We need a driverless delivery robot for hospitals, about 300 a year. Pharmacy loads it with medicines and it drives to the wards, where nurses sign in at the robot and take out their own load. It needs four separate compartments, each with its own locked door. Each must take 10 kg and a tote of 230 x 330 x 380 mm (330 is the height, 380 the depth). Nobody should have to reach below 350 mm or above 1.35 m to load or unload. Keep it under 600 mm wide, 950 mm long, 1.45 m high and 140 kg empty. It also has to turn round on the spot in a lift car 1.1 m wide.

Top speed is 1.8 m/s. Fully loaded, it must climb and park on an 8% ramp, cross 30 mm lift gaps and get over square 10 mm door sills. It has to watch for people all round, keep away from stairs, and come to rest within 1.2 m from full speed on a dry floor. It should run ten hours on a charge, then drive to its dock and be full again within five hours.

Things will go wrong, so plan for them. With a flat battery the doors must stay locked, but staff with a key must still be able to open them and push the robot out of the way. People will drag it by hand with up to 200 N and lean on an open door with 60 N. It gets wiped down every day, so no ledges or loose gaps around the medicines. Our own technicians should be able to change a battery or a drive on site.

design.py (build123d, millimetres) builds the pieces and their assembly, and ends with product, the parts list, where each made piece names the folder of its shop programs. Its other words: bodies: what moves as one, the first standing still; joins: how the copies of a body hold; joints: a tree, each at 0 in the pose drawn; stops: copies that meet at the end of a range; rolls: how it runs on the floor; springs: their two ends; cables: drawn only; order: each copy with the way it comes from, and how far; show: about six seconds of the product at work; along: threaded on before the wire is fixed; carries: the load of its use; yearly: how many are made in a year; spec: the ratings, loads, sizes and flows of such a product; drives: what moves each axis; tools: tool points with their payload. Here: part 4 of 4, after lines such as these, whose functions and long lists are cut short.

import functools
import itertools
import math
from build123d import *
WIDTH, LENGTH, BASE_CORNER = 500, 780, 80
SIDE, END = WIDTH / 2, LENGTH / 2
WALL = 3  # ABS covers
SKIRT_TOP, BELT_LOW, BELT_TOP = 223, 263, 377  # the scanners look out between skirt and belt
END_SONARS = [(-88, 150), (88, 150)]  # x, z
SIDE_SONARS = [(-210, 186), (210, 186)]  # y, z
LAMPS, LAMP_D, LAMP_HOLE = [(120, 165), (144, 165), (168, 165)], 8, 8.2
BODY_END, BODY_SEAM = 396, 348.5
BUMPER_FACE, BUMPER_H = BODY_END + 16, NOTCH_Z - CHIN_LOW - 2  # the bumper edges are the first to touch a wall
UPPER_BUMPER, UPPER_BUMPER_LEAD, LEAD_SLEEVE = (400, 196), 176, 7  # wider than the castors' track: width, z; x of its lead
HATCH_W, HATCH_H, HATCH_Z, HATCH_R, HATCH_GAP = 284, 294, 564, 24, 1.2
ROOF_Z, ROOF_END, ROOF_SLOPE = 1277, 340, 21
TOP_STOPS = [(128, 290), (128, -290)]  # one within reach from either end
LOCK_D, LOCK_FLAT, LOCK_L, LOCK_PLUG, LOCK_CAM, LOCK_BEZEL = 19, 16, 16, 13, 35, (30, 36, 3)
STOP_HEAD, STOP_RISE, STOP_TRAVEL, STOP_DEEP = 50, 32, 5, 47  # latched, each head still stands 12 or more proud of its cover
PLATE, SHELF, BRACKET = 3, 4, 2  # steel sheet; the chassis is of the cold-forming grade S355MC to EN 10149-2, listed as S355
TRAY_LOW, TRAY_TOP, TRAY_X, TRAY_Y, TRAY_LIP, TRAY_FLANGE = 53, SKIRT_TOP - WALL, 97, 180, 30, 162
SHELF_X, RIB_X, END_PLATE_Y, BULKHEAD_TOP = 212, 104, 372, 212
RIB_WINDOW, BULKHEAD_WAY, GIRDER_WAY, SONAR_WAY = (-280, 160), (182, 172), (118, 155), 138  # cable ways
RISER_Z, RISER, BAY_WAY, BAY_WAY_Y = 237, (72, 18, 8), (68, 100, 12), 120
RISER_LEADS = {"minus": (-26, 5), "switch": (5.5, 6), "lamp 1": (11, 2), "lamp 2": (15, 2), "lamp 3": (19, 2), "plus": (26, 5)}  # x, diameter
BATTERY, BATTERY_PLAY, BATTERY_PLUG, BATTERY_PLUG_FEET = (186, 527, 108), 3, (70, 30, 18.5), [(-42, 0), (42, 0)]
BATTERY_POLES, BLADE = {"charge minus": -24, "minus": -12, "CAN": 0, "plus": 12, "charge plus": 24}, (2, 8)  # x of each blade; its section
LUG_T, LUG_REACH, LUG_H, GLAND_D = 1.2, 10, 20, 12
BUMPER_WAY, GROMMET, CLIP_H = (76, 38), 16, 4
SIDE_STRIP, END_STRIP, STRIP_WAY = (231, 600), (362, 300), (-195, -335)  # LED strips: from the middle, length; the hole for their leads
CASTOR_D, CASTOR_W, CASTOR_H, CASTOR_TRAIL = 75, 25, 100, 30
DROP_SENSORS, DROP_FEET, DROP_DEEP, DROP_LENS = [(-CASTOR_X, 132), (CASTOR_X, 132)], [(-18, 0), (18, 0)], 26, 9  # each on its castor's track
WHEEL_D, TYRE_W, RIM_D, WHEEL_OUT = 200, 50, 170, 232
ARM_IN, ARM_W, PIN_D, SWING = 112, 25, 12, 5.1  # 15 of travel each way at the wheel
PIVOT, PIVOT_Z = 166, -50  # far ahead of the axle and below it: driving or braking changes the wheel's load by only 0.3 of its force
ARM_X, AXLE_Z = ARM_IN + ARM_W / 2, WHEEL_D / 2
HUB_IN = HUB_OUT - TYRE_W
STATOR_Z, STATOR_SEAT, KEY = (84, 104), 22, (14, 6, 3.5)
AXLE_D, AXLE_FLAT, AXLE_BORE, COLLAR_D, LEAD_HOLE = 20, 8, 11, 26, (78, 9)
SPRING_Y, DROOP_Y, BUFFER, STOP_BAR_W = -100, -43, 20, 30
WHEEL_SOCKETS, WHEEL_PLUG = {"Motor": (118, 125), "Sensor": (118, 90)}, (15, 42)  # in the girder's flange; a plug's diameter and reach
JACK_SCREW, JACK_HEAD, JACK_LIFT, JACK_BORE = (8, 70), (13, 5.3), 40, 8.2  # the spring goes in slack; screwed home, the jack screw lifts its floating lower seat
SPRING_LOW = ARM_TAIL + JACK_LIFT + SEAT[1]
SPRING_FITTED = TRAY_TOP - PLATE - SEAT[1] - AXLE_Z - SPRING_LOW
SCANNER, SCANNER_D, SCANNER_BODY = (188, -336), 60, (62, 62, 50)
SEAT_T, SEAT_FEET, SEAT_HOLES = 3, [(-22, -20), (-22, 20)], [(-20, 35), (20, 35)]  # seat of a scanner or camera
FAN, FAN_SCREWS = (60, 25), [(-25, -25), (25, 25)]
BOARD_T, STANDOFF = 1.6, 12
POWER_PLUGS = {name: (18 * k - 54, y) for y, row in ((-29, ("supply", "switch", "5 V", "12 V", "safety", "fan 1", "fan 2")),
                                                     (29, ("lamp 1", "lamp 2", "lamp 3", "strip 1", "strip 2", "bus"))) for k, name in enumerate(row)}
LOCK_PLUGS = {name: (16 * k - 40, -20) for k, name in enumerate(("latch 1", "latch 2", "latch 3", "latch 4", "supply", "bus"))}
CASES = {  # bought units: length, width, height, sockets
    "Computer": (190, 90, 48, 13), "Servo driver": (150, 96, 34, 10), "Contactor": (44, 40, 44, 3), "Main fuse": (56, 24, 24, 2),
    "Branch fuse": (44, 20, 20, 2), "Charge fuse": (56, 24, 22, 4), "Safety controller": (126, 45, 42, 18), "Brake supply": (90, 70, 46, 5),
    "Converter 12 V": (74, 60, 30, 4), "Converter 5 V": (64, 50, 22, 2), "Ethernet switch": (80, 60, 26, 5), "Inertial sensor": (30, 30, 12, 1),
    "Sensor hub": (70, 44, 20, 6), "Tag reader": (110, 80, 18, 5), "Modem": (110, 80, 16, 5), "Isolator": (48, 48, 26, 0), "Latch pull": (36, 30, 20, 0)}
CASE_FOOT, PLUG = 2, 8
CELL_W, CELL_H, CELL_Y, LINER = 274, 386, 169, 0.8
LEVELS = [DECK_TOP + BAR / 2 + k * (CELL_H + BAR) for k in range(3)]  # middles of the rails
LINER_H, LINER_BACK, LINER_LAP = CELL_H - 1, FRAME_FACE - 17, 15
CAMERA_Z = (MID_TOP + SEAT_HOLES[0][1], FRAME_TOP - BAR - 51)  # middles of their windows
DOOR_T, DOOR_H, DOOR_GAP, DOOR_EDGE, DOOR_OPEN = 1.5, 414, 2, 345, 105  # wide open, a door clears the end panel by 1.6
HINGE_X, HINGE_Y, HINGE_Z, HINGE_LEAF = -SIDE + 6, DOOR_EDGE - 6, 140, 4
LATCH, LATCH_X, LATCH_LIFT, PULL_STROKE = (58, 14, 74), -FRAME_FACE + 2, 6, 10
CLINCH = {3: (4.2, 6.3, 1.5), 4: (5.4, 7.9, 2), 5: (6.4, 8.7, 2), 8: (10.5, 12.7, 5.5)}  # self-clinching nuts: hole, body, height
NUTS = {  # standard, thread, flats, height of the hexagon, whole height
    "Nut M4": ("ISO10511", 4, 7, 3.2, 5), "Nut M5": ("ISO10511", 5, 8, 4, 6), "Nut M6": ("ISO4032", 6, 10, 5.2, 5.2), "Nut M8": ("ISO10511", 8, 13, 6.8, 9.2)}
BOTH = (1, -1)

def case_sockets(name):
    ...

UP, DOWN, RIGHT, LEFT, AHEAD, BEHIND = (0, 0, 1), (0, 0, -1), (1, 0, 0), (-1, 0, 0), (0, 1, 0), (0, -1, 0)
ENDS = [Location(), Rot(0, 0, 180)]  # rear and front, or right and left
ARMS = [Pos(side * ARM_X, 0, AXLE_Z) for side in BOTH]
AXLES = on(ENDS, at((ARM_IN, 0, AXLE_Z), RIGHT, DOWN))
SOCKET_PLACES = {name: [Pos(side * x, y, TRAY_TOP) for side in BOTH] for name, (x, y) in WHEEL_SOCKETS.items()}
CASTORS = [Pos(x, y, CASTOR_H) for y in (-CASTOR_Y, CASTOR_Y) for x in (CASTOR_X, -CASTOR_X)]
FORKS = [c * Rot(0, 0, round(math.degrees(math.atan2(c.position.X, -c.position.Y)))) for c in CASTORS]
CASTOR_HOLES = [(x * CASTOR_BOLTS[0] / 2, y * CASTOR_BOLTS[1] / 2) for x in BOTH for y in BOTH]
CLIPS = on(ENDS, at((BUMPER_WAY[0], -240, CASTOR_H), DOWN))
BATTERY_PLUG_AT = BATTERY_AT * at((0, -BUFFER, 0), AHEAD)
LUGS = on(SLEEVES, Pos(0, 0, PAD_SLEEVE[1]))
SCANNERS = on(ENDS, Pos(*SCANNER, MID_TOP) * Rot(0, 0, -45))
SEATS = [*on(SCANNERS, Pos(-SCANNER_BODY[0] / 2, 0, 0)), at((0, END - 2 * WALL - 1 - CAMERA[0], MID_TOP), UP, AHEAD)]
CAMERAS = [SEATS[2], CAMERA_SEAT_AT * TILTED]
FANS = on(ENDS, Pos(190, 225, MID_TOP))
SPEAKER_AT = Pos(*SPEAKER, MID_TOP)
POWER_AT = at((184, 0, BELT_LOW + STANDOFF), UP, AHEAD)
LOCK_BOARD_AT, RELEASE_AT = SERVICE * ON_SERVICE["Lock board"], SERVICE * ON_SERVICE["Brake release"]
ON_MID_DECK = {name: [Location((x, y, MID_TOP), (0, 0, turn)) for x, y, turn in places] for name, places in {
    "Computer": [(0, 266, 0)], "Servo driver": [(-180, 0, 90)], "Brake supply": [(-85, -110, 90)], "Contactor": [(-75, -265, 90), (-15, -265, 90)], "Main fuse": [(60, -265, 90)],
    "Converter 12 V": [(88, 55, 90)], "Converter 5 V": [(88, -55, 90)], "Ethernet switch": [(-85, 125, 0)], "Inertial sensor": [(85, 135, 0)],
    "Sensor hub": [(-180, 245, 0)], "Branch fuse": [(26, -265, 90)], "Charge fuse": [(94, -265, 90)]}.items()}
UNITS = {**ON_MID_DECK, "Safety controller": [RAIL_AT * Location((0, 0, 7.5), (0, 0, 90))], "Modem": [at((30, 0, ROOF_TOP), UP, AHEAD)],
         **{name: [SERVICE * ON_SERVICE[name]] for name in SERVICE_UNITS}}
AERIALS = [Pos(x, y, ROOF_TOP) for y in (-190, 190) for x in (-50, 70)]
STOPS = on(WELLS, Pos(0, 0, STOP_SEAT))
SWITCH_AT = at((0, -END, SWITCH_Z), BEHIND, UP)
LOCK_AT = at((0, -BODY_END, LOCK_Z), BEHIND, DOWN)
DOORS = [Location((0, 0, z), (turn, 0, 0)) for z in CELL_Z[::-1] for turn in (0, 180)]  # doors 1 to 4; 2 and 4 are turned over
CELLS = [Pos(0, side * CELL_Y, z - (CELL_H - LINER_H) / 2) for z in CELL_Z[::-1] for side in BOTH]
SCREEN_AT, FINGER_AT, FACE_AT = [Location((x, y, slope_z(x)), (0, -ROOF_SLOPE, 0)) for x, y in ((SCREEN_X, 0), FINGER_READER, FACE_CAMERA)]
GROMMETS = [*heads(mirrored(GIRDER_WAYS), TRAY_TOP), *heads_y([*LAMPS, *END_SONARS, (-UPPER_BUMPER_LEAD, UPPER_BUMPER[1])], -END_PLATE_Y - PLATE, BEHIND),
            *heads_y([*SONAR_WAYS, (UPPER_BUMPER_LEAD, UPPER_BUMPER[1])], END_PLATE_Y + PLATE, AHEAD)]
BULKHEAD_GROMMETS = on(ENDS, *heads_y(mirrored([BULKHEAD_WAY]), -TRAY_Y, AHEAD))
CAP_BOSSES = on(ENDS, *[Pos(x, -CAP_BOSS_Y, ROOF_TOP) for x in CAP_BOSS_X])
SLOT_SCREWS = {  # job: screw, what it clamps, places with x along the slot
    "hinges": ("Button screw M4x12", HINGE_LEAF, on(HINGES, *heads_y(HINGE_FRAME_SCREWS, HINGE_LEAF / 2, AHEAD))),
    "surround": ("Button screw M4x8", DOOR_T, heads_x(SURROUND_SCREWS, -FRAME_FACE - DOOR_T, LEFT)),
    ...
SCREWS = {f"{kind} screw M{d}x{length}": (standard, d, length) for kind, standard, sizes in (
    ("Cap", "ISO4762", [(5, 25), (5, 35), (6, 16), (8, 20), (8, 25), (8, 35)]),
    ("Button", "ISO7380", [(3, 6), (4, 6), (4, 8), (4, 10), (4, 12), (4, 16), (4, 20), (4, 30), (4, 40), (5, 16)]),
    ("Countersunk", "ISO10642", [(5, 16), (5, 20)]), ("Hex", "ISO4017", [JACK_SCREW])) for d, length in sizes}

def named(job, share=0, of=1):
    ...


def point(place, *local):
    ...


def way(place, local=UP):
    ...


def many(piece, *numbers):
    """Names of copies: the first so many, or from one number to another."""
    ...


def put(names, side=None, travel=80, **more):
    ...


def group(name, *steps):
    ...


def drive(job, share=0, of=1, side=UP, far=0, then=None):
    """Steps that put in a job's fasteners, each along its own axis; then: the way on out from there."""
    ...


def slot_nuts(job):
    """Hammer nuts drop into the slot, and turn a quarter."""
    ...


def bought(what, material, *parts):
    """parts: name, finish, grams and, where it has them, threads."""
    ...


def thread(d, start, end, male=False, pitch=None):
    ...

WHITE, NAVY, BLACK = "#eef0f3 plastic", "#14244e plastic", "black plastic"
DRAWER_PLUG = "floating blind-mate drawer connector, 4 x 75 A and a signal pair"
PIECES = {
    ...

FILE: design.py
    **bought("parallel key DIN6885 A 6 x 6 x 14, steel C45", "steel C45", ("Key", "bright steel", 3.6)),
    **bought("shaft circlip DIN 471 12 x 1, groove 11.5 x 1.1", "spring steel", ("Pin circlip", "blackened steel", 0.5)),
    **bought("shaft circlip DIN 471 22 x 1.2, groove 21 x 1.3", "spring steel", ("Stator circlip", "blackened steel", 1.5)),
    **bought("flanged composite bush 12 x 14 x 12, flange 20", "mild steel strip with sintered bronze and PTFE lining", ("Bush", "tin-plated steel", 4.9)),
    **bought("rubber stop buffer 20 x 20, stud M6 x 10", "rubber", ("Buffer", "black rubber", 14, thread(6, (0, 0, 0), (0, 0, -10), True))),
    **bought("open grommet for a 16 hole in 3 mm sheet, bore 10", "rubber", ("Grommet", "black rubber", 2)),
    **bought("open grommet for a 16 hole in 4 mm sheet, bore 10", "rubber", ("Bulkhead grommet", "black rubber", 2)),
    **bought("open grommet for a 16 hole in 5 mm sheet, bore 10", "rubber", ("Deck grommet", "black rubber", 2)),
    **bought("silicone sleeve grommet for a 9 hole, bore 7", "silicone", ("Lead grommet", "black rubber", 0.3)),
    **bought("split multi-cable grommet with strain relief for a 72 x 18 cut-out", "rubber", ("Cable entry", "black rubber", 11)),
    **bought("grommet edge strip for 5 mm sheet, 315 long", "rubber", ("Bay edge trim", "black rubber", 7)),
    **bought("grommet edge strip for 4 mm sheet, 470 long", "rubber", ("Deck edge trim", "black rubber", 10)),
    **bought("grommet edge strip for 2 mm sheet, 515 long", "rubber", ("Roof edge trim", "black rubber", 8)),
    **bought("cable gland M12 x 1.5 with lock nut, cable 3.5 to 7 mm, nickel-plated brass", "brass",
             ("Cable gland", "nickel", 14, thread(GLAND_D, (0, 0, 0), (0, 0, -8), True, 1.5)),
             ("Gland nut", "nickel", 2, thread(GLAND_D, (0, 0, -SHELF), (0, 0, -SHELF - 2.8), False, 1.5))),
    **bought("tubular ring terminal 6 mm2, M5, angled 90 degrees", "copper", ("Cable lug", "tin", 4)),
    **bought("cable clip for 3 mm, self-adhesive", "pa6", ("Cable clip", BLACK, 0.5)),
    **bought("EPDM foam tape 6 x 5, 25 kPa, self-adhesive, 110 long", "foam", ("Foam tape", "grey rubber", 0.4)),
    **bought("hook-and-loop cable tie 12 x 300", "fabric", ("Loom strap", "black fabric", 2)),
    **bought("LiFePO4 slide-in battery pack 25.6 V 60 Ah, with protection board (BMS), thermistor and CAN", "steel", ("Battery", "#2c4f8a paint", 15000)),
    **bought(DRAWER_PLUG, "pbt", ("Battery plug", BLACK, 70)), **bought(DRAWER_PLUG, "copper", ("Battery contact", "silver", 7)),
    **bought("infrared drop sensor 24 V, switching output", "abs", ("Drop sensor", BLACK, 15)),
    **bought("safety bumper edge 160 x 22 x 37, switch strip, self-adhesive", "rubber", ("Bumper edge", "black rubber", 100)),
    **bought("safety bumper edge 400 x 22 x 22, switch strip, self-adhesive", "rubber", ("Upper bumper edge", "black rubber", 150)),
    **bought("emergency stop button 22 mm, 50 mm head, twist release, 2 NC, IP65 with panel gasket", "pa6", ("Stop button body", BLACK, 14, thread(22, (0, 0, -13), (0, 0, -0.5), True, 1.5)),
             ("Stop button head", "#a8222e plastic", 18), ("Stop button nut", "grey plastic", 4, thread(22, (0, 0, -PLATE - 6), (0, 0, -PLATE), False, 1.5)),
             ("Stop button contacts", "grey plastic", 28)),
    **bought("LED strip 24 V 4 W, 600 long, self-adhesive", "pc", ("Side LED strip", "white plastic", 20)),
    **bought("LED strip 24 V 2 W, 300 long, self-adhesive", "pc", ("End LED strip", "white plastic", 10)),
    **bought("safety laser scanner 270 degrees, 24 V 4 W, Ethernet", "aluminium",
             ("Laser scanner", BLACK, 280, *[thread(4, (-SCANNER_BODY[0] / 2, y, z), (9 - SCANNER_BODY[0] / 2, y, z)) for y, z in SEAT_HOLES])),
    **bought("depth camera 90 x 25, USB 5 V 2 W", "aluminium", ("Depth camera", "dark grey paint", 75, *[thread(4, (0, y, z), (9, y, z)) for y, z in SEAT_HOLES])),
    **bought("fanless industrial computer 12 V 30 W", "aluminium", ("Computer", "dark grey paint", 1100)),
    **bought("dual servo driver 24 V, 2 x 15 A, 30 A peak, safe torque off, precharge, separate logic supply, CAN", "aluminium", ("Servo driver", "black paint", 520)),
    **bought("DC contactor 80 A, coil 24 V 2 W, with suppressor", "pa6", ("Contactor", BLACK, 190)),
    **bought("fuse 60 A 58 V in a covered holder", "pa6", ("Main fuse", "red plastic", 60)),
    **bought("blade fuse 15 A 58 V in a covered holder", "pa6", ("Branch fuse", BLACK, 25)),
    **bought("blade fuse 25 A 58 V in a covered two-pole terminal block", "pa6", ("Charge fuse", BLACK, 45)),
    **bought("DC converter 24 V to 12 V, 10 A", "aluminium", ("Converter 12 V", "aluminium", 260)),
    **bought("DC converter 24 V to 5 V, 5 A", "aluminium", ("Converter 5 V", "aluminium", 120)),
    **bought("Ethernet hub, 4 ports, 12 V 2 W", "steel", ("Ethernet switch", "#2c4f8a paint", 180)),
    **bought("inertial sensor, 6 axes, USB 5 V", "aluminium", ("Inertial sensor", "red paint", 25)),
    **bought("RS485 sensor hub 5 V 1 W", "abs", ("Sensor hub", "grey plastic", 70)),
    **bought("two-channel safety controller 24 V 5 W, with speed monitoring of two axes and a clip for a 35 mm rail", "pa6", ("Safety controller", "yellow plastic", 300)),
    **bought("brake supply, regulated 24 V 3 A, with a 14 Wh LiFePO4 standby pack, its protection board (BMS) and thermistor", "aluminium", ("Brake supply", "aluminium", 380)),
    **bought("mounting rail EN 60715 TH 35-7.5, 88 long", "steel", ("Mounting rail", "zinc steel", 30)),
    **bought("fan 60 x 25, 24 V 2 W", "pbt", ("Fan frame", BLACK, 38), ("Fan rotor", "dark grey plastic", 26)),
    **bought("loudspeaker 66 mm, 8 ohm 3 W", "steel", ("Speaker", "black paint", 130)),
    **bought("UHF tag antenna 130 x 130 in a plastic case", "abs", ("Tag antenna", "white plastic", 130)),
    **bought("UHF tag reader, 4 ports, USB 5 V 3 W", "aluminium", ("Tag reader", "aluminium", 240)),
    **bought("battery isolator switch 100 A 48 V", "pa6", ("Isolator", BLACK, 110), ("Isolator knob", "red plastic", 15)),
    **bought("5G modem, Ethernet with 12 V, 5 W", "aluminium", ("Modem", "black paint", 230)),
    **bought("5G aerial for metal ground, self-adhesive", "abs", ("Aerial", BLACK, 25)),
    **bought("touchscreen 10.1 inch, USB-C 5 V 5 W, with bonding gasket", "glass", ("Touchscreen", "#1f5fae plastic", 520)),
    **bought("fingerprint and badge reader, USB 5 V", "abs", ("Finger reader", BLACK, 15)),
    **bought("face camera module, USB 5 V", "abs", ("Face camera", BLACK, 8)),
    **bought("gear-motor cabinet latch 12 V 0.75 A, locked without power, with ejector, door switch and wire override", "steel",
             ("Latch case", "zinc steel", 150), ("Latch bolt", "bright steel", 10)),
    **bought("pull knob with spring return for four Bowden wires", "pa6", ("Latch pull", BLACK, 30), ("Latch pull knob", "green plastic", 8)),
    **bought("concealed enclosure hinge 80 high, stainless, with 105 degree stop", "stainless steel 304", ("Hinge frame leaf", "stainless steel", 122), ("Hinge door leaf", "stainless steel", 68)),
    **bought("quarter-turn cam lock for a 19 x 16 hole, square bezel, cam 35", "zinc", ("Lock barrel", "chrome", 24, thread(LOCK_D, (0, 0, 0), (0, 0, -LOCK_L), True, 1)), ("Lock plug", "chrome", 14),
             ("Lock cam", "zinc steel", 9), ("Lock nut", "zinc steel", 3, thread(LOCK_D, (0, 0, -WALL), (0, 0, -WALL - 3), False, 1))),
    **bought("twin ultrasonic sensor 5 V, RS485, with bonding pad", "abs", ("Ultrasonic sensor", "#2a2d36 plastic", 14)),
    **bought("snap-in LED indicator 8 mm 24 V", "pc", ("Status lamp", "#d6f0dc plastic", 2)),
    **bought("rectangular rocker switch 32 x 25, cut-out 30.2 x 22.2, 2-pole, 16 A", "pa66", ("Main switch", BLACK, 12), ("Main switch rocker", BLACK, 4)),
    **bought("rectangular rocker switch 32 x 25 for a 2 mm panel, momentary, 2-pole, 16 A", "pa66", ("Brake release switch", BLACK, 12), ("Brake release rocker", "yellow plastic", 4)),
    **bought("self-clinching nut M8 with knurled shank", "steel", ("Clinch nut M8", "zinc steel", 4, thread(8, (0, 0, CLINCH[8][2]), (0, 0, -0.9)))),
    **bought("spring-loaded hammer nut for profile 30, slot 8, M4, steel", "mild steel", ("Slot nut", "zinc steel", 3.9, thread(4, (0, 0, 1.6), (0, 0, -4.2)))),
    **{f"{name} bearing {part} ring": {"bought": f"BEARING {size}"} for name, size in (("Cover", 6004), ("Hub", 6003)) for part in ("inner", "outer")},
    **{name: {"bought": f"{standard} M{d}x{length}"} for name, (standard, d, length) in SCREWS.items()},
    **{name: {"bought": f"{standard} M{d}"} for name, (standard, d, *_) in NUTS.items()},
    **{f"Clinch nut M{d}": {"bought": f"CLINCH M{d}"} for d in (3, 4, 5)},
    "Standoff": {"bought": f"STANDOFF M3x{STANDOFF}"},
    "Dowel": {"bought": "ISO2338 8x28"},
}
for clip in ("Pin circlip", "Stator circlip"):
    PIECES[clip]["flexible"] = True

SIDES = {1: "right", 2: "left"}
FOUR = (1, 2, 3, 4)


def each(n, *pieces):
    return [f"{piece}-{n}" for piece in pieces]


BODIES = {
    "chassis": ["Tray-1"],
    **{f"{side} arm": [*each(n, "Swing arm", "Axle clamp", "Axle", "Key", "Motor stator", "Stator circlip", "Cover bearing inner ring", "Hub bearing inner ring",
                             "Encoder reader", "Brake body", "Axle boot", "Lead grommet", "Jack seat"), *many("Bush", 2 * n - 1, 2 * n), *many("Buffer", 2 * n - 1, 2 * n),
                       *named("brakes", n - 1, 2), *named("axle clamps", n - 1, 2), *named("jacks", n - 1, 2)] for n, side in SIDES.items()},
    **{f"{side} wheel": [*each(n, "Hub", "Hub cover", "Tyre", "Motor rotor", "Cover bearing outer ring", "Hub bearing outer ring", "Shaft seal", "Encoder ring", "Brake disc"),
                         *named("hub covers", n - 1, 2)] for n, side in SIDES.items()},
    **{f"castor {n}": [f"Castor fork-{n}"] for n in FOUR},
    **{f"castor wheel {n}": [f"Castor wheel-{n}"] for n in FOUR},
    **{f"door {n}": [*each(n, "Door skin", "Door pan", "Door gasket", "Striker"), *many("Hinge door leaf", 2 * n - 1, 2 * n), *many("Hinge block", 2 * n - 1, 2 * n),
                     *named("door nuts", n - 1, 4), *named("strikers", n - 1, 4), *named("door leaves", n - 1, 4)] for n in FOUR},
    **{f"latch {n}": [f"Latch bolt-{n}"] for n in FOUR},
    **{f"stop button {n}": [f"Stop button head-{n}"] for n in SIDES},
    **{f"fan {n}": [f"Fan rotor-{n}"] for n in SIDES},
    "main switch": ["Main switch rocker-1"], "brake release": ["Brake release rocker-1"], "isolator": ["Isolator knob-1"], "latch pull": ["Latch pull knob-1"],
    "hatch lock": ["Lock plug-1", "Lock cam-1"],  # unlocked, the hatch tilts out and drops off its tabs; it is listed with the chassis
}


def joint(name, kind, place, axis=UP, parent="chassis", **more):
    return {"name": name, "type": kind, "on": parent, "moves": name, "at": point(place), "axis": way(place, axis), **more}


JOINTS = [
    *[joint(f"{side} arm", "hinge", ARMS[n - 1] * Pos(0, PIVOT, PIVOT_Z), LEFT, range=[-SWING, SWING]) for n, side in SIDES.items()],
    *[joint(f"{side} wheel", "hinge", Pos(*point(AXLES[n - 1], 0, 0, HUB_IN + TYRE_W / 2)), LEFT, f"{side} arm") for n, side in SIDES.items()],
    *[joint(f"castor {n}", "hinge", CASTORS[n - 1]) for n in FOUR],
    *[joint(f"castor wheel {n}", "hinge", FORKS[n - 1] * Pos(-CASTOR_TRAIL, 0, CASTOR_D / 2 - CASTOR_H), AHEAD, f"castor {n}") for n in FOUR],
    *[joint(f"latch {n}", "slide", DOORS[n - 1] * Pos(LATCH_X + 8, 8, 14), range=[0, LATCH_LIFT]) for n in FOUR],
    *[joint(f"door {n}", "hinge", DOORS[n - 1] * Pos(HINGE_X, HINGE_Y, 0), DOWN, range=[0, DOOR_OPEN], after={f"latch {n}": LATCH_LIFT}) for n in FOUR],
    *[joint(f"stop button {n}", "slide", STOPS[n - 1], DOWN, range=[0, STOP_TRAVEL], holds_by=each(n, "Stop button body", "Stop button head")) for n in SIDES],
    *[joint(f"fan {n}", "hinge", FANS[n - 1]) for n in SIDES],
    joint("hatch lock", "hinge", LOCK_AT, range=[0, 90], holds_by=["Lock barrel-1", "Lock plug-1"]),
    joint("main switch", "hinge", SWITCH_AT * Pos(0, 0, 1.1), AHEAD, range=[0, 16], holds_by=["Main switch-1", "Main switch rocker-1"]),
    joint("brake release", "hinge", RELEASE_AT * Pos(0, 0, 1.1), AHEAD, range=[0, 16], holds_by="hand"),
    joint("latch pull", "slide", UNITS["Latch pull"][0], range=[0, PULL_STROKE], holds_by="hand"),
    joint("isolator", "hinge", UNITS["Isolator"][0], range=[0, 90], holds_by=["Isolator-1", "Isolator knob-1"]),
]

GIRDERS, SHELVES, END_PLATES = ["Right girder-1", "Left girder-1"], ["Rear shelf-1", "Front shelf-1"], ["Rear plate-1", "Front plate-1"]
BELTS = ["Side belt-1", "Rear belt-1", "Side belt-2", "Front belt-1"]
SKIRTS = ["Rear skirt-1", "Side skirt-1", "Front skirt-1", "Side skirt-2"]
PANELS = ["Side panel-1", "Rear panel-1", "Front panel-1"]


def shared(names, hosts, how):
    """Joins of copies that are dealt in equal shares to their hosts."""
    return [[name, hosts[k * len(hosts) // len(names)], how] for k, name in enumerate(names)]


JOINS = [
    # MIG welds of the chassis
    *[[name, girder, "weld"] for girder in GIRDERS for name in ("Tray-1", "Stop bar-1", *SHELVES)], *shared(many("Neck plate", 2), GIRDERS, "weld"),
    *shared(many("Neck plate", 2) * 2, SHELVES, "weld"), *shared(many("Neck end", 2), SHELVES, "weld"),
    *shared(many("Rib", 4), SHELVES, "weld"), *shared(many("Rib", 4), END_PLATES, "weld"), *shared(END_PLATES, SHELVES, "weld"),
    # spot welds of the liners; the bead of sealant in their seams and corners is left out
    *[[*each(n, *pair), "weld"] for n in FOUR for pair in itertools.combinations(("Lower liner half", "Upper liner half", "Liner back"), 2)],
    # drive wheels
    *[[f"{a}-{n}", f"{b}-{n}", how] for n in SIDES for a, b, how in (
        ("Cover bearing inner ring", "Axle", "press"), ("Cover bearing outer ring", "Hub cover", "press"), ("Hub bearing outer ring", "Hub", "press"),
        ("Shaft seal", "Hub cover", "press"), ("Motor rotor", "Hub", "glue"), ("Tyre", "Hub", "overmould"), ("Encoder ring", "Hub cover", "glue"),
        ("Encoder reader", "Motor stator", "glue"), ("Axle boot", "Axle", "press"), ("Lead grommet", "Axle", "glue"))],
    *shared(many("Bush", 4), many("Swing arm", 2), "press"),
    # pressed into sheet
    *shared(named("skirt nuts"), many("Skirt bracket", 4), "press"), *shared(named("belt nuts"), many("Belt bracket", 8), "press"),
    *shared([*named("deck nuts"), *named("panel nuts"), *named("dowels")], ["Deck-1"], "press"), *shared(named("door nuts"), many("Door pan", 4), "press"),
    *shared([*named("service nuts"), *named("lock standoffs")], ["Service plate-1"], "press"), *shared(named("roof nuts"), ["Roof plate-1"], "press"),
    *shared(named("power standoffs"), ["Mid deck-1"], "press"), *shared(named("band nuts"), GIRDERS, "press"), *shared(named("end skirt nuts"), END_PLATES, "press"),
    *shared(named("battery door nuts"), END_PLATES[1:], "press"),
    # bonded with methacrylate; stiffeners, foam and bought units stick by adhesive tape, sill ramps and antenna panes by sealant that can be cut
    *shared(many("Hinge block", 8), many("Door pan", 4), "glue"), *shared(many("Hinge block", 8), many("Door skin", 4), "glue"),
    *shared(many("Panel stiffener", 3), PANELS[:1], "glue"), *shared(many("Corner filler", 4), PANELS[1:], "glue"),
    *shared(many("Cable clip", len(CLIPS)), SHELVES, "glue"), ["Battery pad-1", "Battery door-1", "glue"],
    *shared(many("Door pan", 4), many("Door skin", 4), "glue"), *shared(many("Door gasket", 4), many("Door pan", 4), "glue"),
    *shared(many("Tag antenna", 4), many("Liner back", 4), "glue"), *shared(many("Aerial", 4), ["Roof plate-1"], "glue"),
    *shared([*many("Cap boss", len(CAP_BOSSES)), "Top cover-1"], ["Cap rim-1"], "glue"), *shared(many("Foam tape", 2), many("Screen rest", 2), "glue"),
    *shared([*each(1, "Touchscreen", "Finger reader", "Face camera"), *many("Stop well", 2)], ["Top cover-1"], "glue"), *shared(many("Grip back", 2), many("Grip", 2), "glue"),
    *shared(many("Panel bracket", 12), PANELS, "glue"), *shared([*many("Grip", 2), "Hatch frame-1"], ["Rear panel-1"], "glue"),
    *shared(many("Hatch tab", 2), ["Hatch-1"], "glue"), ["Lock keeper-1", "Hatch frame-1", "glue"],
    *shared(many("Camera pane", 2), ["Front belt-1", "Front panel-1"], "glue"), *shared(many("Belt bracket", 8), BELTS, "glue"),
    *shared(many("Ultrasonic sensor", 8), SKIRTS, "glue"), *shared(many("Skirt boss", 8), SKIRTS[::2], "glue"), *shared(many("Skirt inset", 2), SKIRTS[1::2], "glue"),
    *shared(many("Bumper edge", 2), END_PLATES, "glue"), *shared([*many("Side LED strip", 2), *many("End LED strip", 2)], ["Mid deck-1"], "glue"),
    *shared(many("Upper bumper edge", 2), SKIRTS[::2], "glue"),
    *shared(many("Sill ramp", 4), many("Lower liner half", 4), "glue"), *shared(many("Antenna pane", 4), many("Tag antenna", 4), "glue"),
    # clipped and tied
    *shared(["Main switch-1", *many("Status lamp", 3)], ["Rear skirt-1"], "snap"), ["Brake release switch-1", "Service plate-1", "snap"],
    *[join for name in WHEEL_SOCKETS for join in shared(many(f"{name} socket", 2), GIRDERS, "snap")],
    ["Safety controller-1", "Mounting rail-1", "clamp"], *shared(many("Loom strap", 2), ["Deck-1"], "tie"),
]


def drive_module_steps(n):
    out, inward, share = way(AXLES[n - 1]), way(AXLES[n - 1], DOWN), (n - 1, 2)
    return [
        group(f"hub {n}", put(f"Hub-{n}"), put(f"Tyre-{n}", in_place="poured"), put(each(n, "Hub bearing inner ring", "Hub bearing outer ring"), inward),
              put(f"Motor rotor-{n}", inward)),
        group(f"hub cover {n}", put(f"Hub cover-{n}"), put(each(n, "Cover bearing inner ring", "Cover bearing outer ring"), out), put(f"Encoder ring-{n}", out)),
        group(f"stator {n}", put(f"Motor stator-{n}"), put(f"Encoder reader-{n}", inward)),
        group(f"arm {n}", put(f"Swing arm-{n}"), put(f"Bush-{2 * n - 1}", RIGHT), put(f"Bush-{2 * n}", LEFT), put(f"Buffer-{2 * n - 1}", UP),
              put(f"Buffer-{2 * n}", DOWN), put(f"Clevis-{n}", AHEAD), put(f"Pivot pin-{n}", out), put(f"Pin circlip-{n}", inward)),
        # the cover's bearing is pressed on by its inner ring, before the seal is in the way
        group(f"drive {n}", put(f"Axle-{n}"), put(f"Key-{n}", DOWN), put(f"Lead grommet-{n}", UP), put(f"@stator {n}", out), put(f"Stator circlip-{n}", out),
              put(f"@hub cover {n}", inward, 120), put(f"Shaft seal-{n}", inward), put(f"@hub {n}", out), *drive("hub covers", *share),
              put(each(n, "Brake body", "Brake disc"), inward), put(f"@arm {n}", inward), put(f"Axle clamp-{n}", DOWN, 120), *drive("axle clamps", *share),
              *drive("brakes", *share), put(f"Axle boot-{n}", inward)),
        put(f"@drive {n}", out, 200),
    ]


def spring_steps(n):
    """The slack spring passes behind the tyre and under its upper seat."""
    return [group(f"spring {n}", put(f"Jack seat-{n}"), put(f"Spring-{n}", UP, 120)),
            put(f"@spring {n}", path=[[0, 0, 2 - JACK_LIFT], [0, -25, 0], [200 * v for v in way(AXLES[n - 1])]])]


def stop_button_steps(n):
    front, back = way(STOPS[n - 1]), way(STOPS[n - 1], DOWN)
    return [put(each(n, "Stop button body", "Stop button head"), front), put(f"Stop button nut-{n}", path=[[60 * v for v in back], [-120, 0, 0]]),
            put(f"Stop button contacts-{n}", path=[[60 * v for v in back], [-120, 0, 0]])]


def door_steps(n):
    share = (n - 1, 4)
    return group(f"door {n}", put(f"Door pan-{n}"), *drive("door nuts", *share), put(many("Hinge block", 2 * n - 1, 2 * n), LEFT), put(f"Door skin-{n}", LEFT),
                 put(each(n, "Door gasket", "Striker"), RIGHT), *drive("strikers", *share),
                 *[put(each(k, "Hinge frame leaf", "Hinge door leaf"), way(DOORS[n - 1], AHEAD)) for k in (2 * n - 1, 2 * n)], *drive("door leaves", *share))


def grommet_steps(piece, places):
    return [put(f"{piece}-{n}", way(place), 20) for n, place in enumerate(places, 1)]


# Service: the battery slides out behind the front skirt, and a drive behind its side skirt once its jack screw is out and its plugs are pulled.
# Fuses and contactors lie behind the rear belt, the computer behind the front one, the power board with its fuses behind the right one and the servo
# driver behind the left one; a key in the scanner slot undoes a belt. Lock board, tag reader, isolator, brake release and the pull that opens the four
# doors without power lie behind the locked hatch. With the doors open, the sill ramps cut out and the side panel off the liners draw out, which opens the deck's window.
# Fitting: the front end rail's two screws are tightened after the cabinet's, and each door stands on 2 mm shims while its hinges are tightened.
SEATED = list(zip([*many("Sensor seat", 3), "Camera seat-1"], [*many("Laser scanner", 2), *many("Depth camera", 2)], [*SEATS, CAMERAS[1]]))
ORDER = [
    # chassis, on a stand
    *[group(girder, put(girder), *drive("band nuts", k, 2)) for k, girder in enumerate(GIRDERS)],
    *[group(END_PLATES[k], put(END_PLATES[k]), *drive("end skirt nuts", k, 2), *more) for k, more in enumerate(([], drive("battery door nuts")))],
    put("Tray-1"), *[put(f"@{girder}", UP, 180) for girder in GIRDERS], put("Stop bar-1", DOWN), put(many("Neck plate", 2), UP),
    *[step for k, end in enumerate((BEHIND, AHEAD)) for step in (put(SHELVES[k], end), put([*many("Rib", 2 * k + 1, 2 * k + 2), f"Neck end-{k + 1}"], end, 220),
                                                                 put(f"@{END_PLATES[k]}", end))],
    *grommet_steps("Grommet", GROMMETS), put(["Battery plug-1", *many("Battery contact", len(BATTERY_POLES))], AHEAD), *drive("battery plug"),
    put(["Cable entry-1", *many("Buffer", 5, 6)], AHEAD), *drive("battery stops", far=60, then=(0, 0, 160)),
    put([*many("Cable gland", 2), *many("Cable clip", len(CLIPS)), *many("Spring seat", 2)], DOWN, 180), *drive("upper seats"),
    put([*many("Gland nut", 2), *many("Drop sensor", 4), *many("Motor socket", 2), *many("Sensor socket", 2)], UP, 150), *drive("drop sensors", then=(0, 0, 160)),
    *[put(each(n, "Castor plate", "Castor fork", "Castor wheel"), DOWN, 120) for n in FOUR], *drive("castors"),
    *[put(nut, path=[[0, 0, -13.6], [0, 0.85 * y, 0], [0, 0, -CASTOR_H]]) for nut, (_, y) in zip(named("castor nuts"), CASTOR_HOLES * 4)],
    *drive_module_steps(1), *drive_module_steps(2), *drive("clevises", far=60, then=(0, 0, 160)), *spring_steps(1), *spring_steps(2), *drive("jacks"),
    *[put(each(n, "Motor plug", "Sensor plug"), path=[[0, 0, -12], [200 * side, 0, 0]]) for n, side in zip(SIDES, BOTH)], *grommet_steps("Bulkhead grommet", BULKHEAD_GROMMETS),
    group("charger", put("Charging block-1"), put(many("Charging pad", 2), DOWN), *drive("pads"), *drive("pad nuts"), *drive("pad studs"), put(many("Pad sleeve", 2), UP),
          put(many("Cable lug", 2), UP), *drive("lugs")),
    put("@charger", DOWN), *drive("charger"), *drive("charger nuts"), put("Bumper edge-1", BEHIND), put("Bumper edge-2", AHEAD),
    *[step for n in FOUR for step in (group(f"skirt bracket {n}", put(f"Skirt bracket-{n}"), *drive("skirt nuts", n - 1, 4)), put(f"@skirt bracket {n}", UP, 180))],
    *drive("skirt brackets"),
    put("Light band-1", UP), *drive("light band"),
    # electronics
    *[group(f"sensor {n}", put(seat), put(sensor, way(place, RIGHT)), *drive("sensors", n - 1, 4)) for n, (seat, sensor, place) in zip(FOUR, SEATED)],
    group("mid deck", put("Mid deck-1"), *drive("power standoffs", side=DOWN), put(["Mounting rail-1", *many("Bay edge trim", 2)], UP), *drive("rail"),
          put([*many("Side LED strip", 2), *many("End LED strip", 2), *many("Deck grommet", 2)], DOWN),
          put("Safety controller-1", LEFT, 120), put([*[copy for name, places in ON_MID_DECK.items() for copy in many(name, len(places))], "Speaker-1", "Power board-1"], UP),
          *[put(f"@sensor {n}", UP, 120) for n in (1, 2, 3)], *[put(each(n, "Fan frame", "Fan rotor"), UP) for n in SIDES], *drive("units"), *drive("fans"), *drive("power board")),
    put("@mid deck", UP), put(many("Post", 4), UP), *drive("post feet", far=290),
    group("deck", put("Deck-1"), *drive("deck nuts"), *drive("panel nuts"), *drive("dowels"), put("Deck edge trim-1", UP)), put("@deck", UP), *drive("deck"),
    put(many("Loom strap", 2), in_place="tied"),
    # cabinet
    group("bottom frame", put("Long rail-1"), put([*many("Cross rail", 2), *many("End rail", 2)], LEFT), put("Long rail-2", LEFT), *drive("bottom frame")),
    group("top frame", put("Long rail-3"), put(many("Cross rail", 5, 6), LEFT), put("Long rail-4", LEFT), *drive("top frame")),
    group("frame", put("Mid rail-1"), put(many("Cross rail", 3, 4), LEFT), put("Mid rail-2", LEFT), *drive("middle frame"), put(many("Upright", 2), AHEAD),
          put(many("Upright", 3, 4), BEHIND), *drive("mid rails"), put("@bottom frame", DOWN), put("@top frame", UP), *drive("uprights"),
          *[step for job in SLOT_SCREWS for step in slot_nuts(job)]),
    put("@frame", UP), *drive("cabinet", 0, 2, far=55, then=(0, 60, 0)), *drive("cabinet", 1, 2, far=55, then=(0, -60, 0)),
    *[step for n in SIDES for step in (group(f"latches {n}", put(f"Latch post-{n}"), put(each(2 * n - 1, "Latch case", "Latch bolt"), AHEAD),
                                             put(each(2 * n, "Latch case", "Latch bolt"), BEHIND), *drive("latches", n - 1, 2), *drive("latch nuts", n - 1, 2)),
                                       put(f"@latches {n}", LEFT, 120))], *drive("latch posts"),
    put("@sensor 4", AHEAD), *drive("upper camera"), put(many("Grip block", 4), BEHIND), *drive("grip blocks"), put("Door surround-1", LEFT), *drive("surround"),
    *[step for n in FOUR for step in (group(f"liner {n}", put(f"Lower liner half-{n}"), put(f"Upper liner half-{n}", UP, 420), put(f"Liner back-{n}", RIGHT), put(f"Tag antenna-{n}", RIGHT),
                                            put(f"Antenna pane-{n}", LEFT)),
                                      put(f"@liner {n}", RIGHT, 500))], *drive("liners"), *drive("liner floors"),
    *[put(f"Sill ramp-{n}", path=[[0, 0, 20], [-120, 0, 0]]) for n in FOUR],
    *[step for n in FOUR for step in (door_steps(n), put(f"@door {n}", LEFT, aside={f"Latch bolt-{n}": way(DOORS[n - 1], (0, 0, LATCH_LIFT))}))], *drive("hinges"),
    group("service plate", put("Service plate-1"), *drive("service nuts"), *drive("lock standoffs", side=DOWN), put(each(1, "Tag reader", "Lock board"), BEHIND),
          *[put(each(1, *unit), BEHIND) for unit in (("Isolator", "Isolator knob"), ("Latch pull", "Latch pull knob"), ("Brake release switch", "Brake release rocker"))],
          *drive("service units"), *drive("lock board")),
    put("@service plate", BEHIND), *drive("service plate"),
    group("roof", put("Roof plate-1"), *drive("roof nuts"), put(["Modem-1", "Roof edge trim-1", *many("Aerial", 4)], UP), *drive("modem"),
          put(many("Screen rest", 2), UP), *drive("screen rests"), put(many("Foam tape", 2), UP)),
    put("@roof", UP), *drive("roof"),
    # covers, from the top down: the panels hide the cap's screws, and the belts the panels'
    group("top cover", put("Top cover-1"), put([*each(1, "Touchscreen", "Finger reader", "Face camera"), *many("Stop well", 2)], DOWN),
          *stop_button_steps(1), *stop_button_steps(2)),
    group("cap", put("Cap rim-1"), put(many("Cap boss", len(CAP_BOSSES)), DOWN), put("@top cover", UP)), put("@cap", UP, 120),
    *drive("cap", 0, 2, then=(0, -60, 0)), *drive("cap", 1, 2, then=(0, 60, 0)),
    group("hatch", put("Hatch-1"), put(each(1, "Lock barrel", "Lock plug"), BEHIND), put(["Lock nut-1", *many("Hatch tab", 2)], AHEAD)),
    group("Side panel-1", put("Side panel-1"), put([*many("Panel bracket", 4), *many("Panel stiffener", 3)], LEFT)),
    group("Rear panel-1", put("Rear panel-1"), put([*many("Panel bracket", 5, 8), *many("Grip", 2), *many("Corner filler", 2), "Hatch frame-1"], AHEAD),
          put(["Lock keeper-1", *many("Grip back", 2)], AHEAD),
          put("@hatch", turn={"at": [0, WALL - BODY_END, HATCH_Z + HATCH_H / 2], "axis": list(LEFT), "angle": 2}, path=[[0, 0, -7], [0, -80, 0]]), put("Lock cam-1", AHEAD)),
    group("Front panel-1", put("Front panel-1"), put([*many("Panel bracket", 9, 12), *many("Corner filler", 3, 4), "Camera pane-2"], BEHIND)),
    *[put(f"@{panel}", path=[[0, 0, -11], [120 * v for v in side]]) for panel, side in zip(PANELS, (RIGHT, BEHIND, AHEAD))], *drive("panels"), *drive("grips"),
    *[group(f"belt bracket {n}", put(f"Belt bracket-{n}"), *drive("belt nuts", n - 1, 8)) for n in range(1, 9)],
    *[step for n, belt, side in zip(FOUR, BELTS, (RIGHT, BEHIND, LEFT, AHEAD)) for step in (
        group(belt, put(belt), *[put(f"@belt bracket {k}", [-v for v in side]) for k in (2 * n - 1, 2 * n)], *[put("Camera pane-1", BEHIND)] * (side == AHEAD)),
        put(f"@{belt}", side, 120))], *drive("belts", far=280),
    put("Battery-1", AHEAD, 600), group("battery door", put("Battery door-1"), put("Battery pad-1", BEHIND)), put("@battery door", AHEAD), *drive("battery door"),
    group("Rear skirt-1", put("Rear skirt-1"), put([*many("Ultrasonic sensor", 2), *many("Skirt boss", 4)], AHEAD), put(many("Status lamp", 3), BEHIND),
          put(each(1, "Main switch", "Main switch rocker"), BEHIND), put("Upper bumper edge-1", BEHIND)),
    group("Side skirt-1", put("Side skirt-1"), put([*many("Ultrasonic sensor", 3, 4), "Skirt inset-1"], LEFT)),
    group("Front skirt-1", put("Front skirt-1"), put([*many("Ultrasonic sensor", 5, 6), *many("Skirt boss", 5, 8)], BEHIND), put("Upper bumper edge-2", AHEAD)),
    group("Side skirt-2", put("Side skirt-2"), put([*many("Ultrasonic sensor", 7, 8), "Skirt inset-2"], RIGHT)),
    *[put(f"@{skirt}", side, 120) for skirt, side in zip(SKIRTS, (BEHIND, RIGHT, AHEAD, LEFT))], *drive("end skirts"), *drive("side skirts"),
]

# ---- Harness
CABLE_BEND, BOWDEN_BEND = 3.4, 12  # radius, in diameters
LOOM_Z = {7: 360, 5: 352, 4: 346, 3: 341, 2: 337, 6: 332}  # in the bay each cable size runs at its own height
SHAFT_Y, HATCH_Y, GAP_X, NECK_RUN = -318, -380, 236, 246  # ways behind the liners, the hatch and the side panel, and under the mid deck
RED, DARK, GREY, YELLOW, BLUE, ORANGE, GREEN = [f"{colour} plastic" for colour in ("red", "black", "grey", "yellow", "blue", "orange", "green")]
LANES = itertools.cycle(range(-24, 25, 6))


def cable(d, finish, *points, body="chassis", bend=CABLE_BEND):
    """A cable along straight runs with rounded corners."""
    line = [Vector(*p) for p in points]
    ways = [(b - a).normalized() for a, b in zip(line, line[1:])]
    through = [(line[0], ways[0])]
    for corner, before, after in zip(line[1:], ways, ways[1:]):
        run = bend * d * max(math.tan(math.radians(before.get_angle(after)) / 2), 0.4)
        through += [(corner - before * run, before), (corner + after * run, after)]
    return {"d": d, "finish": finish, "through": [[body, [round(v, 2) for v in p], [round(v, 3) for v in w]] for p, w in [*through, (line[-1], ways[-1])]]}


def loom(d, finish, start, end):
    """A cable through the bay: both of its legs rise to the loom, which runs down the middle."""
    (ax, ay, _), (bx, by, _), lane, z, room = start[-1], end[-1], next(LANES), LOOM_Z[d], 2.4 * CABLE_BEND * d
    middle = [(lane, y, z) for x, y in ((ax, ay), (bx, by)) if abs(x - lane) > room and abs(ay - by) > 3 * room]
    return cable(d, finish, *start, (ax, ay, z), *middle, (bx, by, z), *end[::-1])


def socket(unit, number, copy=0):
    x, y, z = case_sockets(unit)[number]
    return [point(UNITS[unit][copy], x, y, z + PLUG)]


def power_plug(name):
    return [point(POWER_AT, *POWER_PLUGS[name], BOARD_T)]

def riser(name, *leg):
    """A leg from behind the rear skirt, through the cable entry and over the battery."""
    x, down = RISER_LEADS[name][0], -TRAY_Y - 24
    return [*leg, (x, down, leg[-1][2]), (x, down, RISER_Z), (x, -138, RISER_Z)]


def from_wheel_bay(end, side, lane, *leg):
    """A leg, drawn at the rear right, that goes on through a girder's grommet and over the battery."""
    (x, _, z), y, hole, high = leg[-1], lane - GIRDER_WAY[1], GIRDER_WAY[0], BULKHEAD_WAY[1]
    climb = [(x, y, level) for level in sorted({z, high})]
    return [point(ENDS[end], side * u, v, w) for u, v, w in (*leg, *climb, (hole, y, high), (hole, y, NECK_RUN), (24, y, NECK_RUN))]


def shaft(x, *leg):
    """A leg from the service plate down through the deck."""
    return [*leg, (*leg[-1][:2], 472), (x, SHAFT_Y, 425)]


def service_leg(place):
    return [place, (place[0], HATCH_Y, place[2])]


def lock_plug(name):
    x, y = LOCK_PLUGS[name]
    return shaft(x / 2 - 68, *service_leg(point(LOCK_BOARD_AT, x, y, BOARD_T)))


def isolator_stud(x, lane):
    return shaft(lane, point(UNITS["Isolator"][0], x, -CASES["Isolator"][1] / 2, CASES["Isolator"][2] / 2))


def battery_pole(name, up):
    x = BATTERY_POLES[name]
    start, over = point(BATTERY_PLUG_AT, x, -BATTERY_PLUG[1] / 2, BUFFER / 2), TRAY_TOP + 4
    return [start, (x, start[1], over), (x, up, over)]


def slack_loop(n, d, finish, start, end, sag):
    """A lead from a swing arm, which sags beside the girder and rises into its plug."""
    lead, x = cable(d, finish, *start, body=f"{SIDES[n]} arm"), start[-1][0]
    lead["through"] += [[f"{SIDES[n]} arm", [x, end[1] - 45, sag], list(AHEAD)], ["chassis", [x, end[1], end[2] - 42], list(UP)], ["chassis", end, list(UP)]]
    return lead


def motor_cables(n):
    side, axle, arm = BOTH[n - 1], AXLES[n - 1], f"{SIDES[n]} arm"
    x, low, cables = side * (ARM_IN - 5.5), AXLE_Z - 16, []
    for d, finish, start, sag, name, y, unit in (
            (7, ORANGE, [(x, y, AXLE_Z - 2.5) for y in (20, 22)], low + 6, "Motor", -2, socket("Servo driver", 2 + n)),
            (3, DARK, [(side * (ARM_IN + ARM_W), 41, low), (x, 41, low), (x, 54, low)], low - 1, "Motor", 4, socket("Brake supply", 2 + n)),
            (4, GREEN, [(x, y, AXLE_Z + 4) for y in (20, 22)], AXLE_Z + 7, "Sensor", 0, socket("Servo driver", 6 + n))):
        place = SOCKET_PLACES[name][n - 1]
        top = point(place, 0, y, 2)
        cables += [slack_loop(n, d, finish, start, point(place, 0, y, -WHEEL_PLUG[1]), sag), loom(d, finish, [top, (*top[:2], NECK_RUN), (side * 22, top[1], NECK_RUN)], unit)]
    leads = [[(2, y, 8), (2, y, LEAD_HOLE[0] + 0.8), (-18, y, LEAD_HOLE[0] + 0.8), (-41.9, y, STATOR_Z[0] - 2)] for y in (-2.1, 0, 2.1)]
    leads.append([(-0.5, 0, 8), *[(u, v, LEAD_HOLE[0] - 1.4) for u, v in ((-0.5, 0), (-22, 0), (-22, 30), (-12, 30))]])
    return [*cables, loom(3, GREEN, socket("Servo driver", 6 + n), socket("Safety controller", 10 + n)),
            *[cable(2, finish, *[point(axle, *p) for p in lead], body=arm) for lead, finish in zip(leads, (RED, YELLOW, BLUE, GREY))]]


def corner_cables(end, side):
    """RS485 and 5 V from the hub to a side sonar and on to an end sonar, and a drop sensor's own lead to the safety controller."""
    (x, z), (y, high), (drop, low), (hole, level), face, flank = END_SONARS[1], SIDE_SONARS[0], DROP_SENSORS[1], BULKHEAD_WAY, WALL + 4 - END, SIDE - WALL - 4
    through_plate, corner = [(x + 24, face, z), (SONAR_WAY, face, z), (SONAR_WAY, -345, z)] if end else [(x, face + 4, z), (x, -275, z)], 2 * end + (side > 0)
    link = [*through_plate, (205, -275, high), (205, y - 6, high), (flank - 4, y - 6, high)]
    feed = from_wheel_bay(end, side, 0, (flank - 4, y + 6, high), (hole + 3.2, y + 6, level))
    edge = from_wheel_bay(end, side, -3.2, (drop, DROP_DEEP - END_PLATE_Y, low), (drop, -320, low), (hole - 3.2, -230, level))
    return [loom(3, GREY, feed, socket("Sensor hub", corner)), cable(3, GREY, *[point(ENDS[end], side * u, v, w) for u, v, w in link]),
            loom(3, YELLOW, edge, socket("Safety controller", 13 + corner))]


def end_cables(end):
    """Low bumper, light strips, scanner and fan of one end."""
    (x, z), (u, v), under, dip, strip = BUMPER_WAY, STRIP_WAY, CASTOR_H - CLIP_H, BELT_LOW - 4.5, BELT_LOW - 1.5
    bumper = from_wheel_bay(end, 1, 3.2, (x, PLUG - PLATE - END_PLATE_Y, z), (x, -345, z), (x, -295, under), (x, -192, under), (152, -192, under))
    lights = [[(-END_STRIP[1] / 2, -END_STRIP[0], strip), (u + 25, -END_STRIP[0], dip), (u + 1.2, v, dip)],
              [(-SIDE_STRIP[0], -SIDE_STRIP[1] / 2, strip), (-SIDE_STRIP[0], v + 15, dip), (u - 1.2, v, dip)]]
    scanner = [[point(SCANNERS[end], 0, y, SCANNER_BODY[2] + PLUG)] for y in (-4, 4)]
    return [loom(3, YELLOW, bumper, socket("Safety controller", 3 + 4 * end)),
            *[loom(2, DARK, [point(ENDS[end], *p) for p in lead], power_plug(f"strip {end + 1}")) for lead in lights],
            loom(4, YELLOW, scanner[0], socket("Safety controller", 4 + 4 * end)), loom(5, BLUE, scanner[1], socket("Ethernet switch", 4 - 4 * end)),
            loom(2, DARK, [point(FANS[end], -27, 18, FAN[1])], power_plug(f"fan {end + 1}"))]


def latch_wire(n):
    """A Bowden wire from the pull behind the hatch, under the deck and up between the liners to a latch's override."""
    start, end = point(UNITS["Latch pull"][0], 10 - 4 * n, -CASES["Latch pull"][1] / 2, 10), point(DOORS[n - 1], LATCH_X + LATCH[0], 8, 14)
    x, rise, z = start[0], -70 - 6 * n, LOOM_Z[3]
    return cable(3, GREEN, *shaft(x, start), (x, SHAFT_Y, z), (x, -150, z), (rise, end[1], z), (rise, *end[1:]), end, bend=BOWDEN_BEND)


def tag_cable(n):
    """From the tag reader, under the side panel's stiffeners, to a cell's antenna."""
    (x, y, z), high, down, low = point(CELLS[n - 1], LINER_BACK + LINER + 10, 0, 0), 696 - 6 * n, 170 - 6 * n, 406 + 6 * n
    leg, rise = service_leg(socket("Tag reader", n - 1)[0]), y + 3 * n - 8
    return cable(3, DARK, *leg, (leg[1][0], HATCH_Y, high), (down, HATCH_Y, high), (down, HATCH_Y, low), (190, HATCH_Y, low), (GAP_X, -350, low),
                 (GAP_X, rise, low), (GAP_X, rise, z), (x, rise, z))


# Rails:   25.6 V, 60 A   battery > main fuse > isolator > contactors 2 and 1 in series > servo driver, in 10 mm2
#          25.6 V, 10 A   isolator (at the input of contactor 2) > branch fuse > power board > main switch > fuses for the converters,
#                         for safety controller, scanners, brake supply and the driver's logic, and for lights and fans;
#                         the board's two supply wires and the main switch's two-core lead are 16 AWG, 105 C, in JST VH contacts
#          24 V, 3 A      brake supply, from that rail or from its own standby pack > both brakes (0.9 A each)
#          12 V, 10 A     converter > computer, Ethernet switch with modem, lock board
#          5 V, 5 A       converter > sensor hub; the computer's USB feeds cameras, screen, readers and inertial sensor
#          29.2 V, 17 A   charging pads > charge fuse > the battery's charge input, which checks polarity before it switches on, in 6 mm2
# Drives:  each wheel has a motor cable (30 A peak) to the servo driver, a brake lead to the brake supply, and a signal cable (green) that takes Hall
#          sensors and encoder to the driver and on to the safety controller. That compares the two, limits the speed and picks the scanners' fields by it.
# Stops:   a scanner's field calls a quick stop by the motors, which the safety controller watches. Buttons, bumpers, drop sensors (all yellow) or a late
#          quick stop take off the torque, drop the contactors and close the brakes: 0.9 m from 1.8 m/s, loaded. The driver keeps counting, and precharges.
#          While the brake release is held, the brake supply opens the brakes, even with the battery flat or out (15 minutes); let go, they close.
# Edges:   the tilted camera finds a stair metres ahead. The drop sensors, 88 ahead of the castors, are the last resort, good even wet for the 0.2 m/s
#          that holds near mapped stairs and in reverse (0.1 until the castors trail); the bumpers' 16 are good for the 0.1 m/s at which the fields are off,
#          in a lift or at the dock. Down every ramp 0.5 m/s holds.
# Sensors: sonars: four RS485 lines of the sensor hub (grey); scanners and modem: Ethernet (blue); tag antennas: tag reader
# Others:  latches and door switches: lock board; fans, light strips and lamps: power board; loudspeaker: the computer's amplifier
CABLES = [
    loom(7, RED, battery_pole("plus", -102), socket("Main fuse", 1)),
    loom(7, RED, socket("Main fuse", 0), isolator_stud(-14, 44)),
    loom(7, RED, isolator_stud(4, 60), socket("Contactor", 0, 1)),
    loom(7, RED, socket("Contactor", 2, 1), socket("Contactor", 0)),
    loom(7, RED, socket("Contactor", 2), socket("Servo driver", 0)),
    loom(7, DARK, battery_pole("minus", -102), socket("Servo driver", 1)),
    loom(4, RED, socket("Contactor", 0, 1), socket("Branch fuse", 0)),
    loom(3, RED, socket("Branch fuse", 1), power_plug("supply")),
    loom(3, DARK, socket("Servo driver", 1), power_plug("supply")),
    *[lead for k, (pole, finish) in enumerate((("plus", RED), ("minus", DARK))) for lead in (
        loom(5, finish, riser(pole, *[point(LUGS[k], 0, LUG_REACH, z) for z in (LUG_H, 100)]), socket("Charge fuse", k)),
        loom(5, finish, socket("Charge fuse", k + 2), battery_pole(f"charge {pole}", -112)))],
    loom(RISER_LEADS["switch"][1], RED, riser("switch", point(SWITCH_AT, 5, -5.5, -26)), power_plug("switch")),
    loom(3, YELLOW, [point(RELEASE_AT, 5, -8.65, -22)], socket("Brake supply", 2)),
    loom(3, YELLOW, socket("Safety controller", 9), socket("Brake supply", 1)),
    loom(3, YELLOW, socket("Safety controller", 10), socket("Servo driver", 6)),
    loom(4, RED, socket("Safety controller", 6), socket("Brake supply", 0)),
    loom(3, RED, socket("Safety controller", 6), socket("Servo driver", 9)),
    loom(4, RED, power_plug("12 V"), socket("Converter 12 V", 0)),
    loom(4, RED, power_plug("5 V"), socket("Converter 5 V", 0)),
    loom(4, RED, power_plug("safety"), socket("Safety controller", 6)),
    loom(4, RED, socket("Converter 12 V", 1), lock_plug("supply")),
    loom(4, RED, socket("Converter 12 V", 2), socket("Ethernet switch", 3)),
    loom(4, RED, socket("Converter 12 V", 3), socket("Computer", 11)),
    loom(3, RED, socket("Converter 5 V", 1), socket("Sensor hub", 4)),
    *motor_cables(1), *motor_cables(2), *end_cables(0), *end_cables(1),
    *[lead for end in (0, 1) for side in BOTH for lead in corner_cables(end, side)],
    *[loom(3, YELLOW, from_wheel_bay(end, -1, 3.2, *[(UPPER_BUMPER_LEAD, y, UPPER_BUMPER[1]) for y in (PLUG - END, -300)], (BULKHEAD_WAY[0], -230, BULKHEAD_WAY[1])),
           socket("Safety controller", 3 + 4 * end)) for end in (0, 1)],
    loom(4, YELLOW, [point(STOPS[1], -19, 5, -42), point(STOPS[1], -38, 5, -42), point(STOPS[1], -38, SHAFT_Y - TOP_STOPS[1][1], -42)], socket("Safety controller", 2)),
    *[loom(3, YELLOW, socket("Contactor", 1, k), socket("Safety controller", k)) for k in (0, 1)],
    *[loom(2, DARK, riser(f"lamp {k}", (x, 9 - END, z), (x, -350, z), (x, -320, 190), (x, 4 * k - 254, 178), (RISER_LEADS[f"lamp {k}"][0], 4 * k - 254, 178)), power_plug(f"lamp {k}"))
      for k, (x, z) in enumerate(LAMPS, 1)],
    loom(3, GREY, battery_pole("CAN", -90), socket("Servo driver", 2)),
    loom(5, BLUE, socket("Ethernet switch", 1), socket("Computer", 0)),
    *[loom(d, GREY, leg, socket("Computer", k)) for k, (d, leg) in enumerate((
        (3, socket("Sensor hub", 5)), (3, socket("Servo driver", 5)), (3, lock_plug("bus")),
        (4, [point(SCREEN_AT, 50, -20, -18), point(SCREEN_AT, 50, -20, -35)]),
        (4, [*[point(CAMERAS[1], 10, y, SEAT_HOLES[0][1]) for y in (-45, -70)], (-70, -SHAFT_Y, CAMERA_Z[1] + 16), (-70, -SHAFT_Y, LEVELS[2]), (-70, 20, LEVELS[2])]),
        (4, shaft(78, *service_leg(socket("Tag reader", 4)[0]))), (3, power_plug("bus")), (2, [point(SPEAKER_AT, 0, -15, 29)]),
        (3, socket("Inertial sensor", 0)), (4, [(45, 372, CAMERA_Z[0]), (65, 372, CAMERA_Z[0]), (65, 335, CAMERA_Z[0])])), 1)],
    loom(3, GREY, socket("Safety controller", 17), socket("Computer", 12)),
    *[loom(3, DARK, lock_plug(f"latch {n}"), [point(DOORS[n - 1], x, 8, 0) for x in (LATCH_X + LATCH[0], -100 - 6 * n)]) for n in FOUR],
    *[latch_wire(n) for n in FOUR], *[tag_cable(n) for n in FOUR],
    *[cable(2, GREY, point(place, reach, 0, -4), point(SCREEN_AT, -10, place.position.Y, -12),
            *[point(SCREEN_AT, x, side * y, -12) for x, y in ((-10, 128), (72, 128), (72, 60), (60, 60))])
      for place, reach, side in ((FINGER_AT, 18, -1), (FACE_AT, 11, 1))],  # to the screen's USB hub
    loom(4, BLUE, [*socket("Modem", 2), (30, 0, ROOF_Z), (-55, 0, ROOF_Z)], socket("Ethernet switch", 2)),
    loom(4, YELLOW, [point(STOPS[0], -19, 5, -42), point(STOPS[0], -38, 5, -42), point(STOPS[0], -38, 20 - TOP_STOPS[0][1], -42)],
         socket("Safety controller", 5)),  # over the front cells, and down between them and the rear ones
    *[cable(2, DARK, plug, (*plug[:2], ROOF_Z - 6), (*tip[:2], ROOF_Z - 6), tip)
      for plug, tip in zip([socket("Modem", k)[0] for k in (1, 0, 3, 4)], [point(aerial, 0, 0, 14) for aerial in AERIALS])],
]


def travel(distance, seconds, bump=0):
    castors = {f"castor {n}": round((270 - FORKS[n - 1].orientation.Z) % 360 - 180) for n in FOUR}
    return {"move": {"roll": distance, **castors, **{f"{side} arm": bump for side in SIDES.values()}}, "seconds": seconds, "steady": True}


SHOW = [
    {"light": True, "seconds": 0.2}, travel(120, 0.7), travel(340, 0.5), travel(420, 0.2, SWING * 2 / 3), travel(500, 0.2), travel(700, 0.6),
    {"move": {f"latch {n}": LATCH_LIFT for n in FOUR}, "seconds": 0.5},
    *[{"move": {f"door {n}": DOOR_OPEN for n in pair}, "seconds": 1.1} for pair in (FOUR[:2], FOUR[2:])],
    {"move": {f"door {n}": 0 for n in FOUR}, "seconds": 1.2},
    {"move": {f"latch {n}": 0 for n in FOUR}, "seconds": 0.5},
]

product = {
    "name": "Four-door hospital delivery robot",
    "yearly": 300,
    "pieces": PIECES,
    "bodies": BODIES,
    "joins": JOINS,
    "joints": JOINTS,
    "stops": [*[{"joint": f"{side} arm", "at": angle, "between": [f"Buffer-{buffer}", other]} for n, side in SIDES.items()
                for angle, buffer, other in ((SWING, 2 * n - 1, GIRDERS[n - 1]), (-SWING, 2 * n, "Stop bar-1"))],
              *[{"joint": f"door {n}", "at": DOOR_OPEN, "between": each(2 * n, "Hinge door leaf", "Hinge frame leaf")} for n in FOUR]],
    "springs": [{"copy": f"Spring-{n}", "from": [f"{side} arm", point(ARMS[n - 1], 0, SPRING_Y, SPRING_LOW)],
                 "to": ["chassis", point(ARMS[n - 1], 0, SPRING_Y, SPRING_LOW + SPRING_FITTED)]} for n, side in SIDES.items()],
    # 1,032 degrees a second on 200 mm wheels is 1.8 m/s. Loaded, an 8% slope asks 8 N m of each motor and 6.4 of each 20 N m brake.
    "drives": [*[{"joint": f"{side} wheel", "by": each(n, "Motor stator", "Motor rotor"), "rated": 8, "peak": 20, "speed": 1032, "brake": True} for n, side in SIDES.items()],
               *[{"joint": f"latch {n}", "by": each(n, "Latch case", "Latch bolt"), "rated": 40, "peak": 80, "speed": 12} for n in FOUR]],  # gasket and ejector ask 25 N
    "rolls": {"along": list(AHEAD), "wheels": [*[[f"{side} wheel", f"Tyre-{n}"] for n, side in SIDES.items()],
                                               *[[f"castor wheel {n}", f"Castor wheel-{n}"] for n in FOUR]]},
    "tools": [{"on": f"Lower liner half-{n}", "at": point(CELLS[n - 1], 0, 0, LINER - LINER_H / 2), "payload_kg": 10} for n in FOUR],
    "carries": [{"on": [f"Lower liner half-{n}"], "newtons": 100} for n in FOUR],
    "cables": CABLES,
    "order": ORDER,
    "show": SHOW,
    "spec": {"size": [WIDTH, 2 * BUMPER_FACE, 1310], "grams": 110000, "volts": 25.6, "run_hours": 10,
             "loads": [{"on": "Grip-1", "newtons": 200, "way": list(BEHIND)}, {"joint": "door 1", "newtons": 60}]},  # pulled by hand; pushed against its stop
}
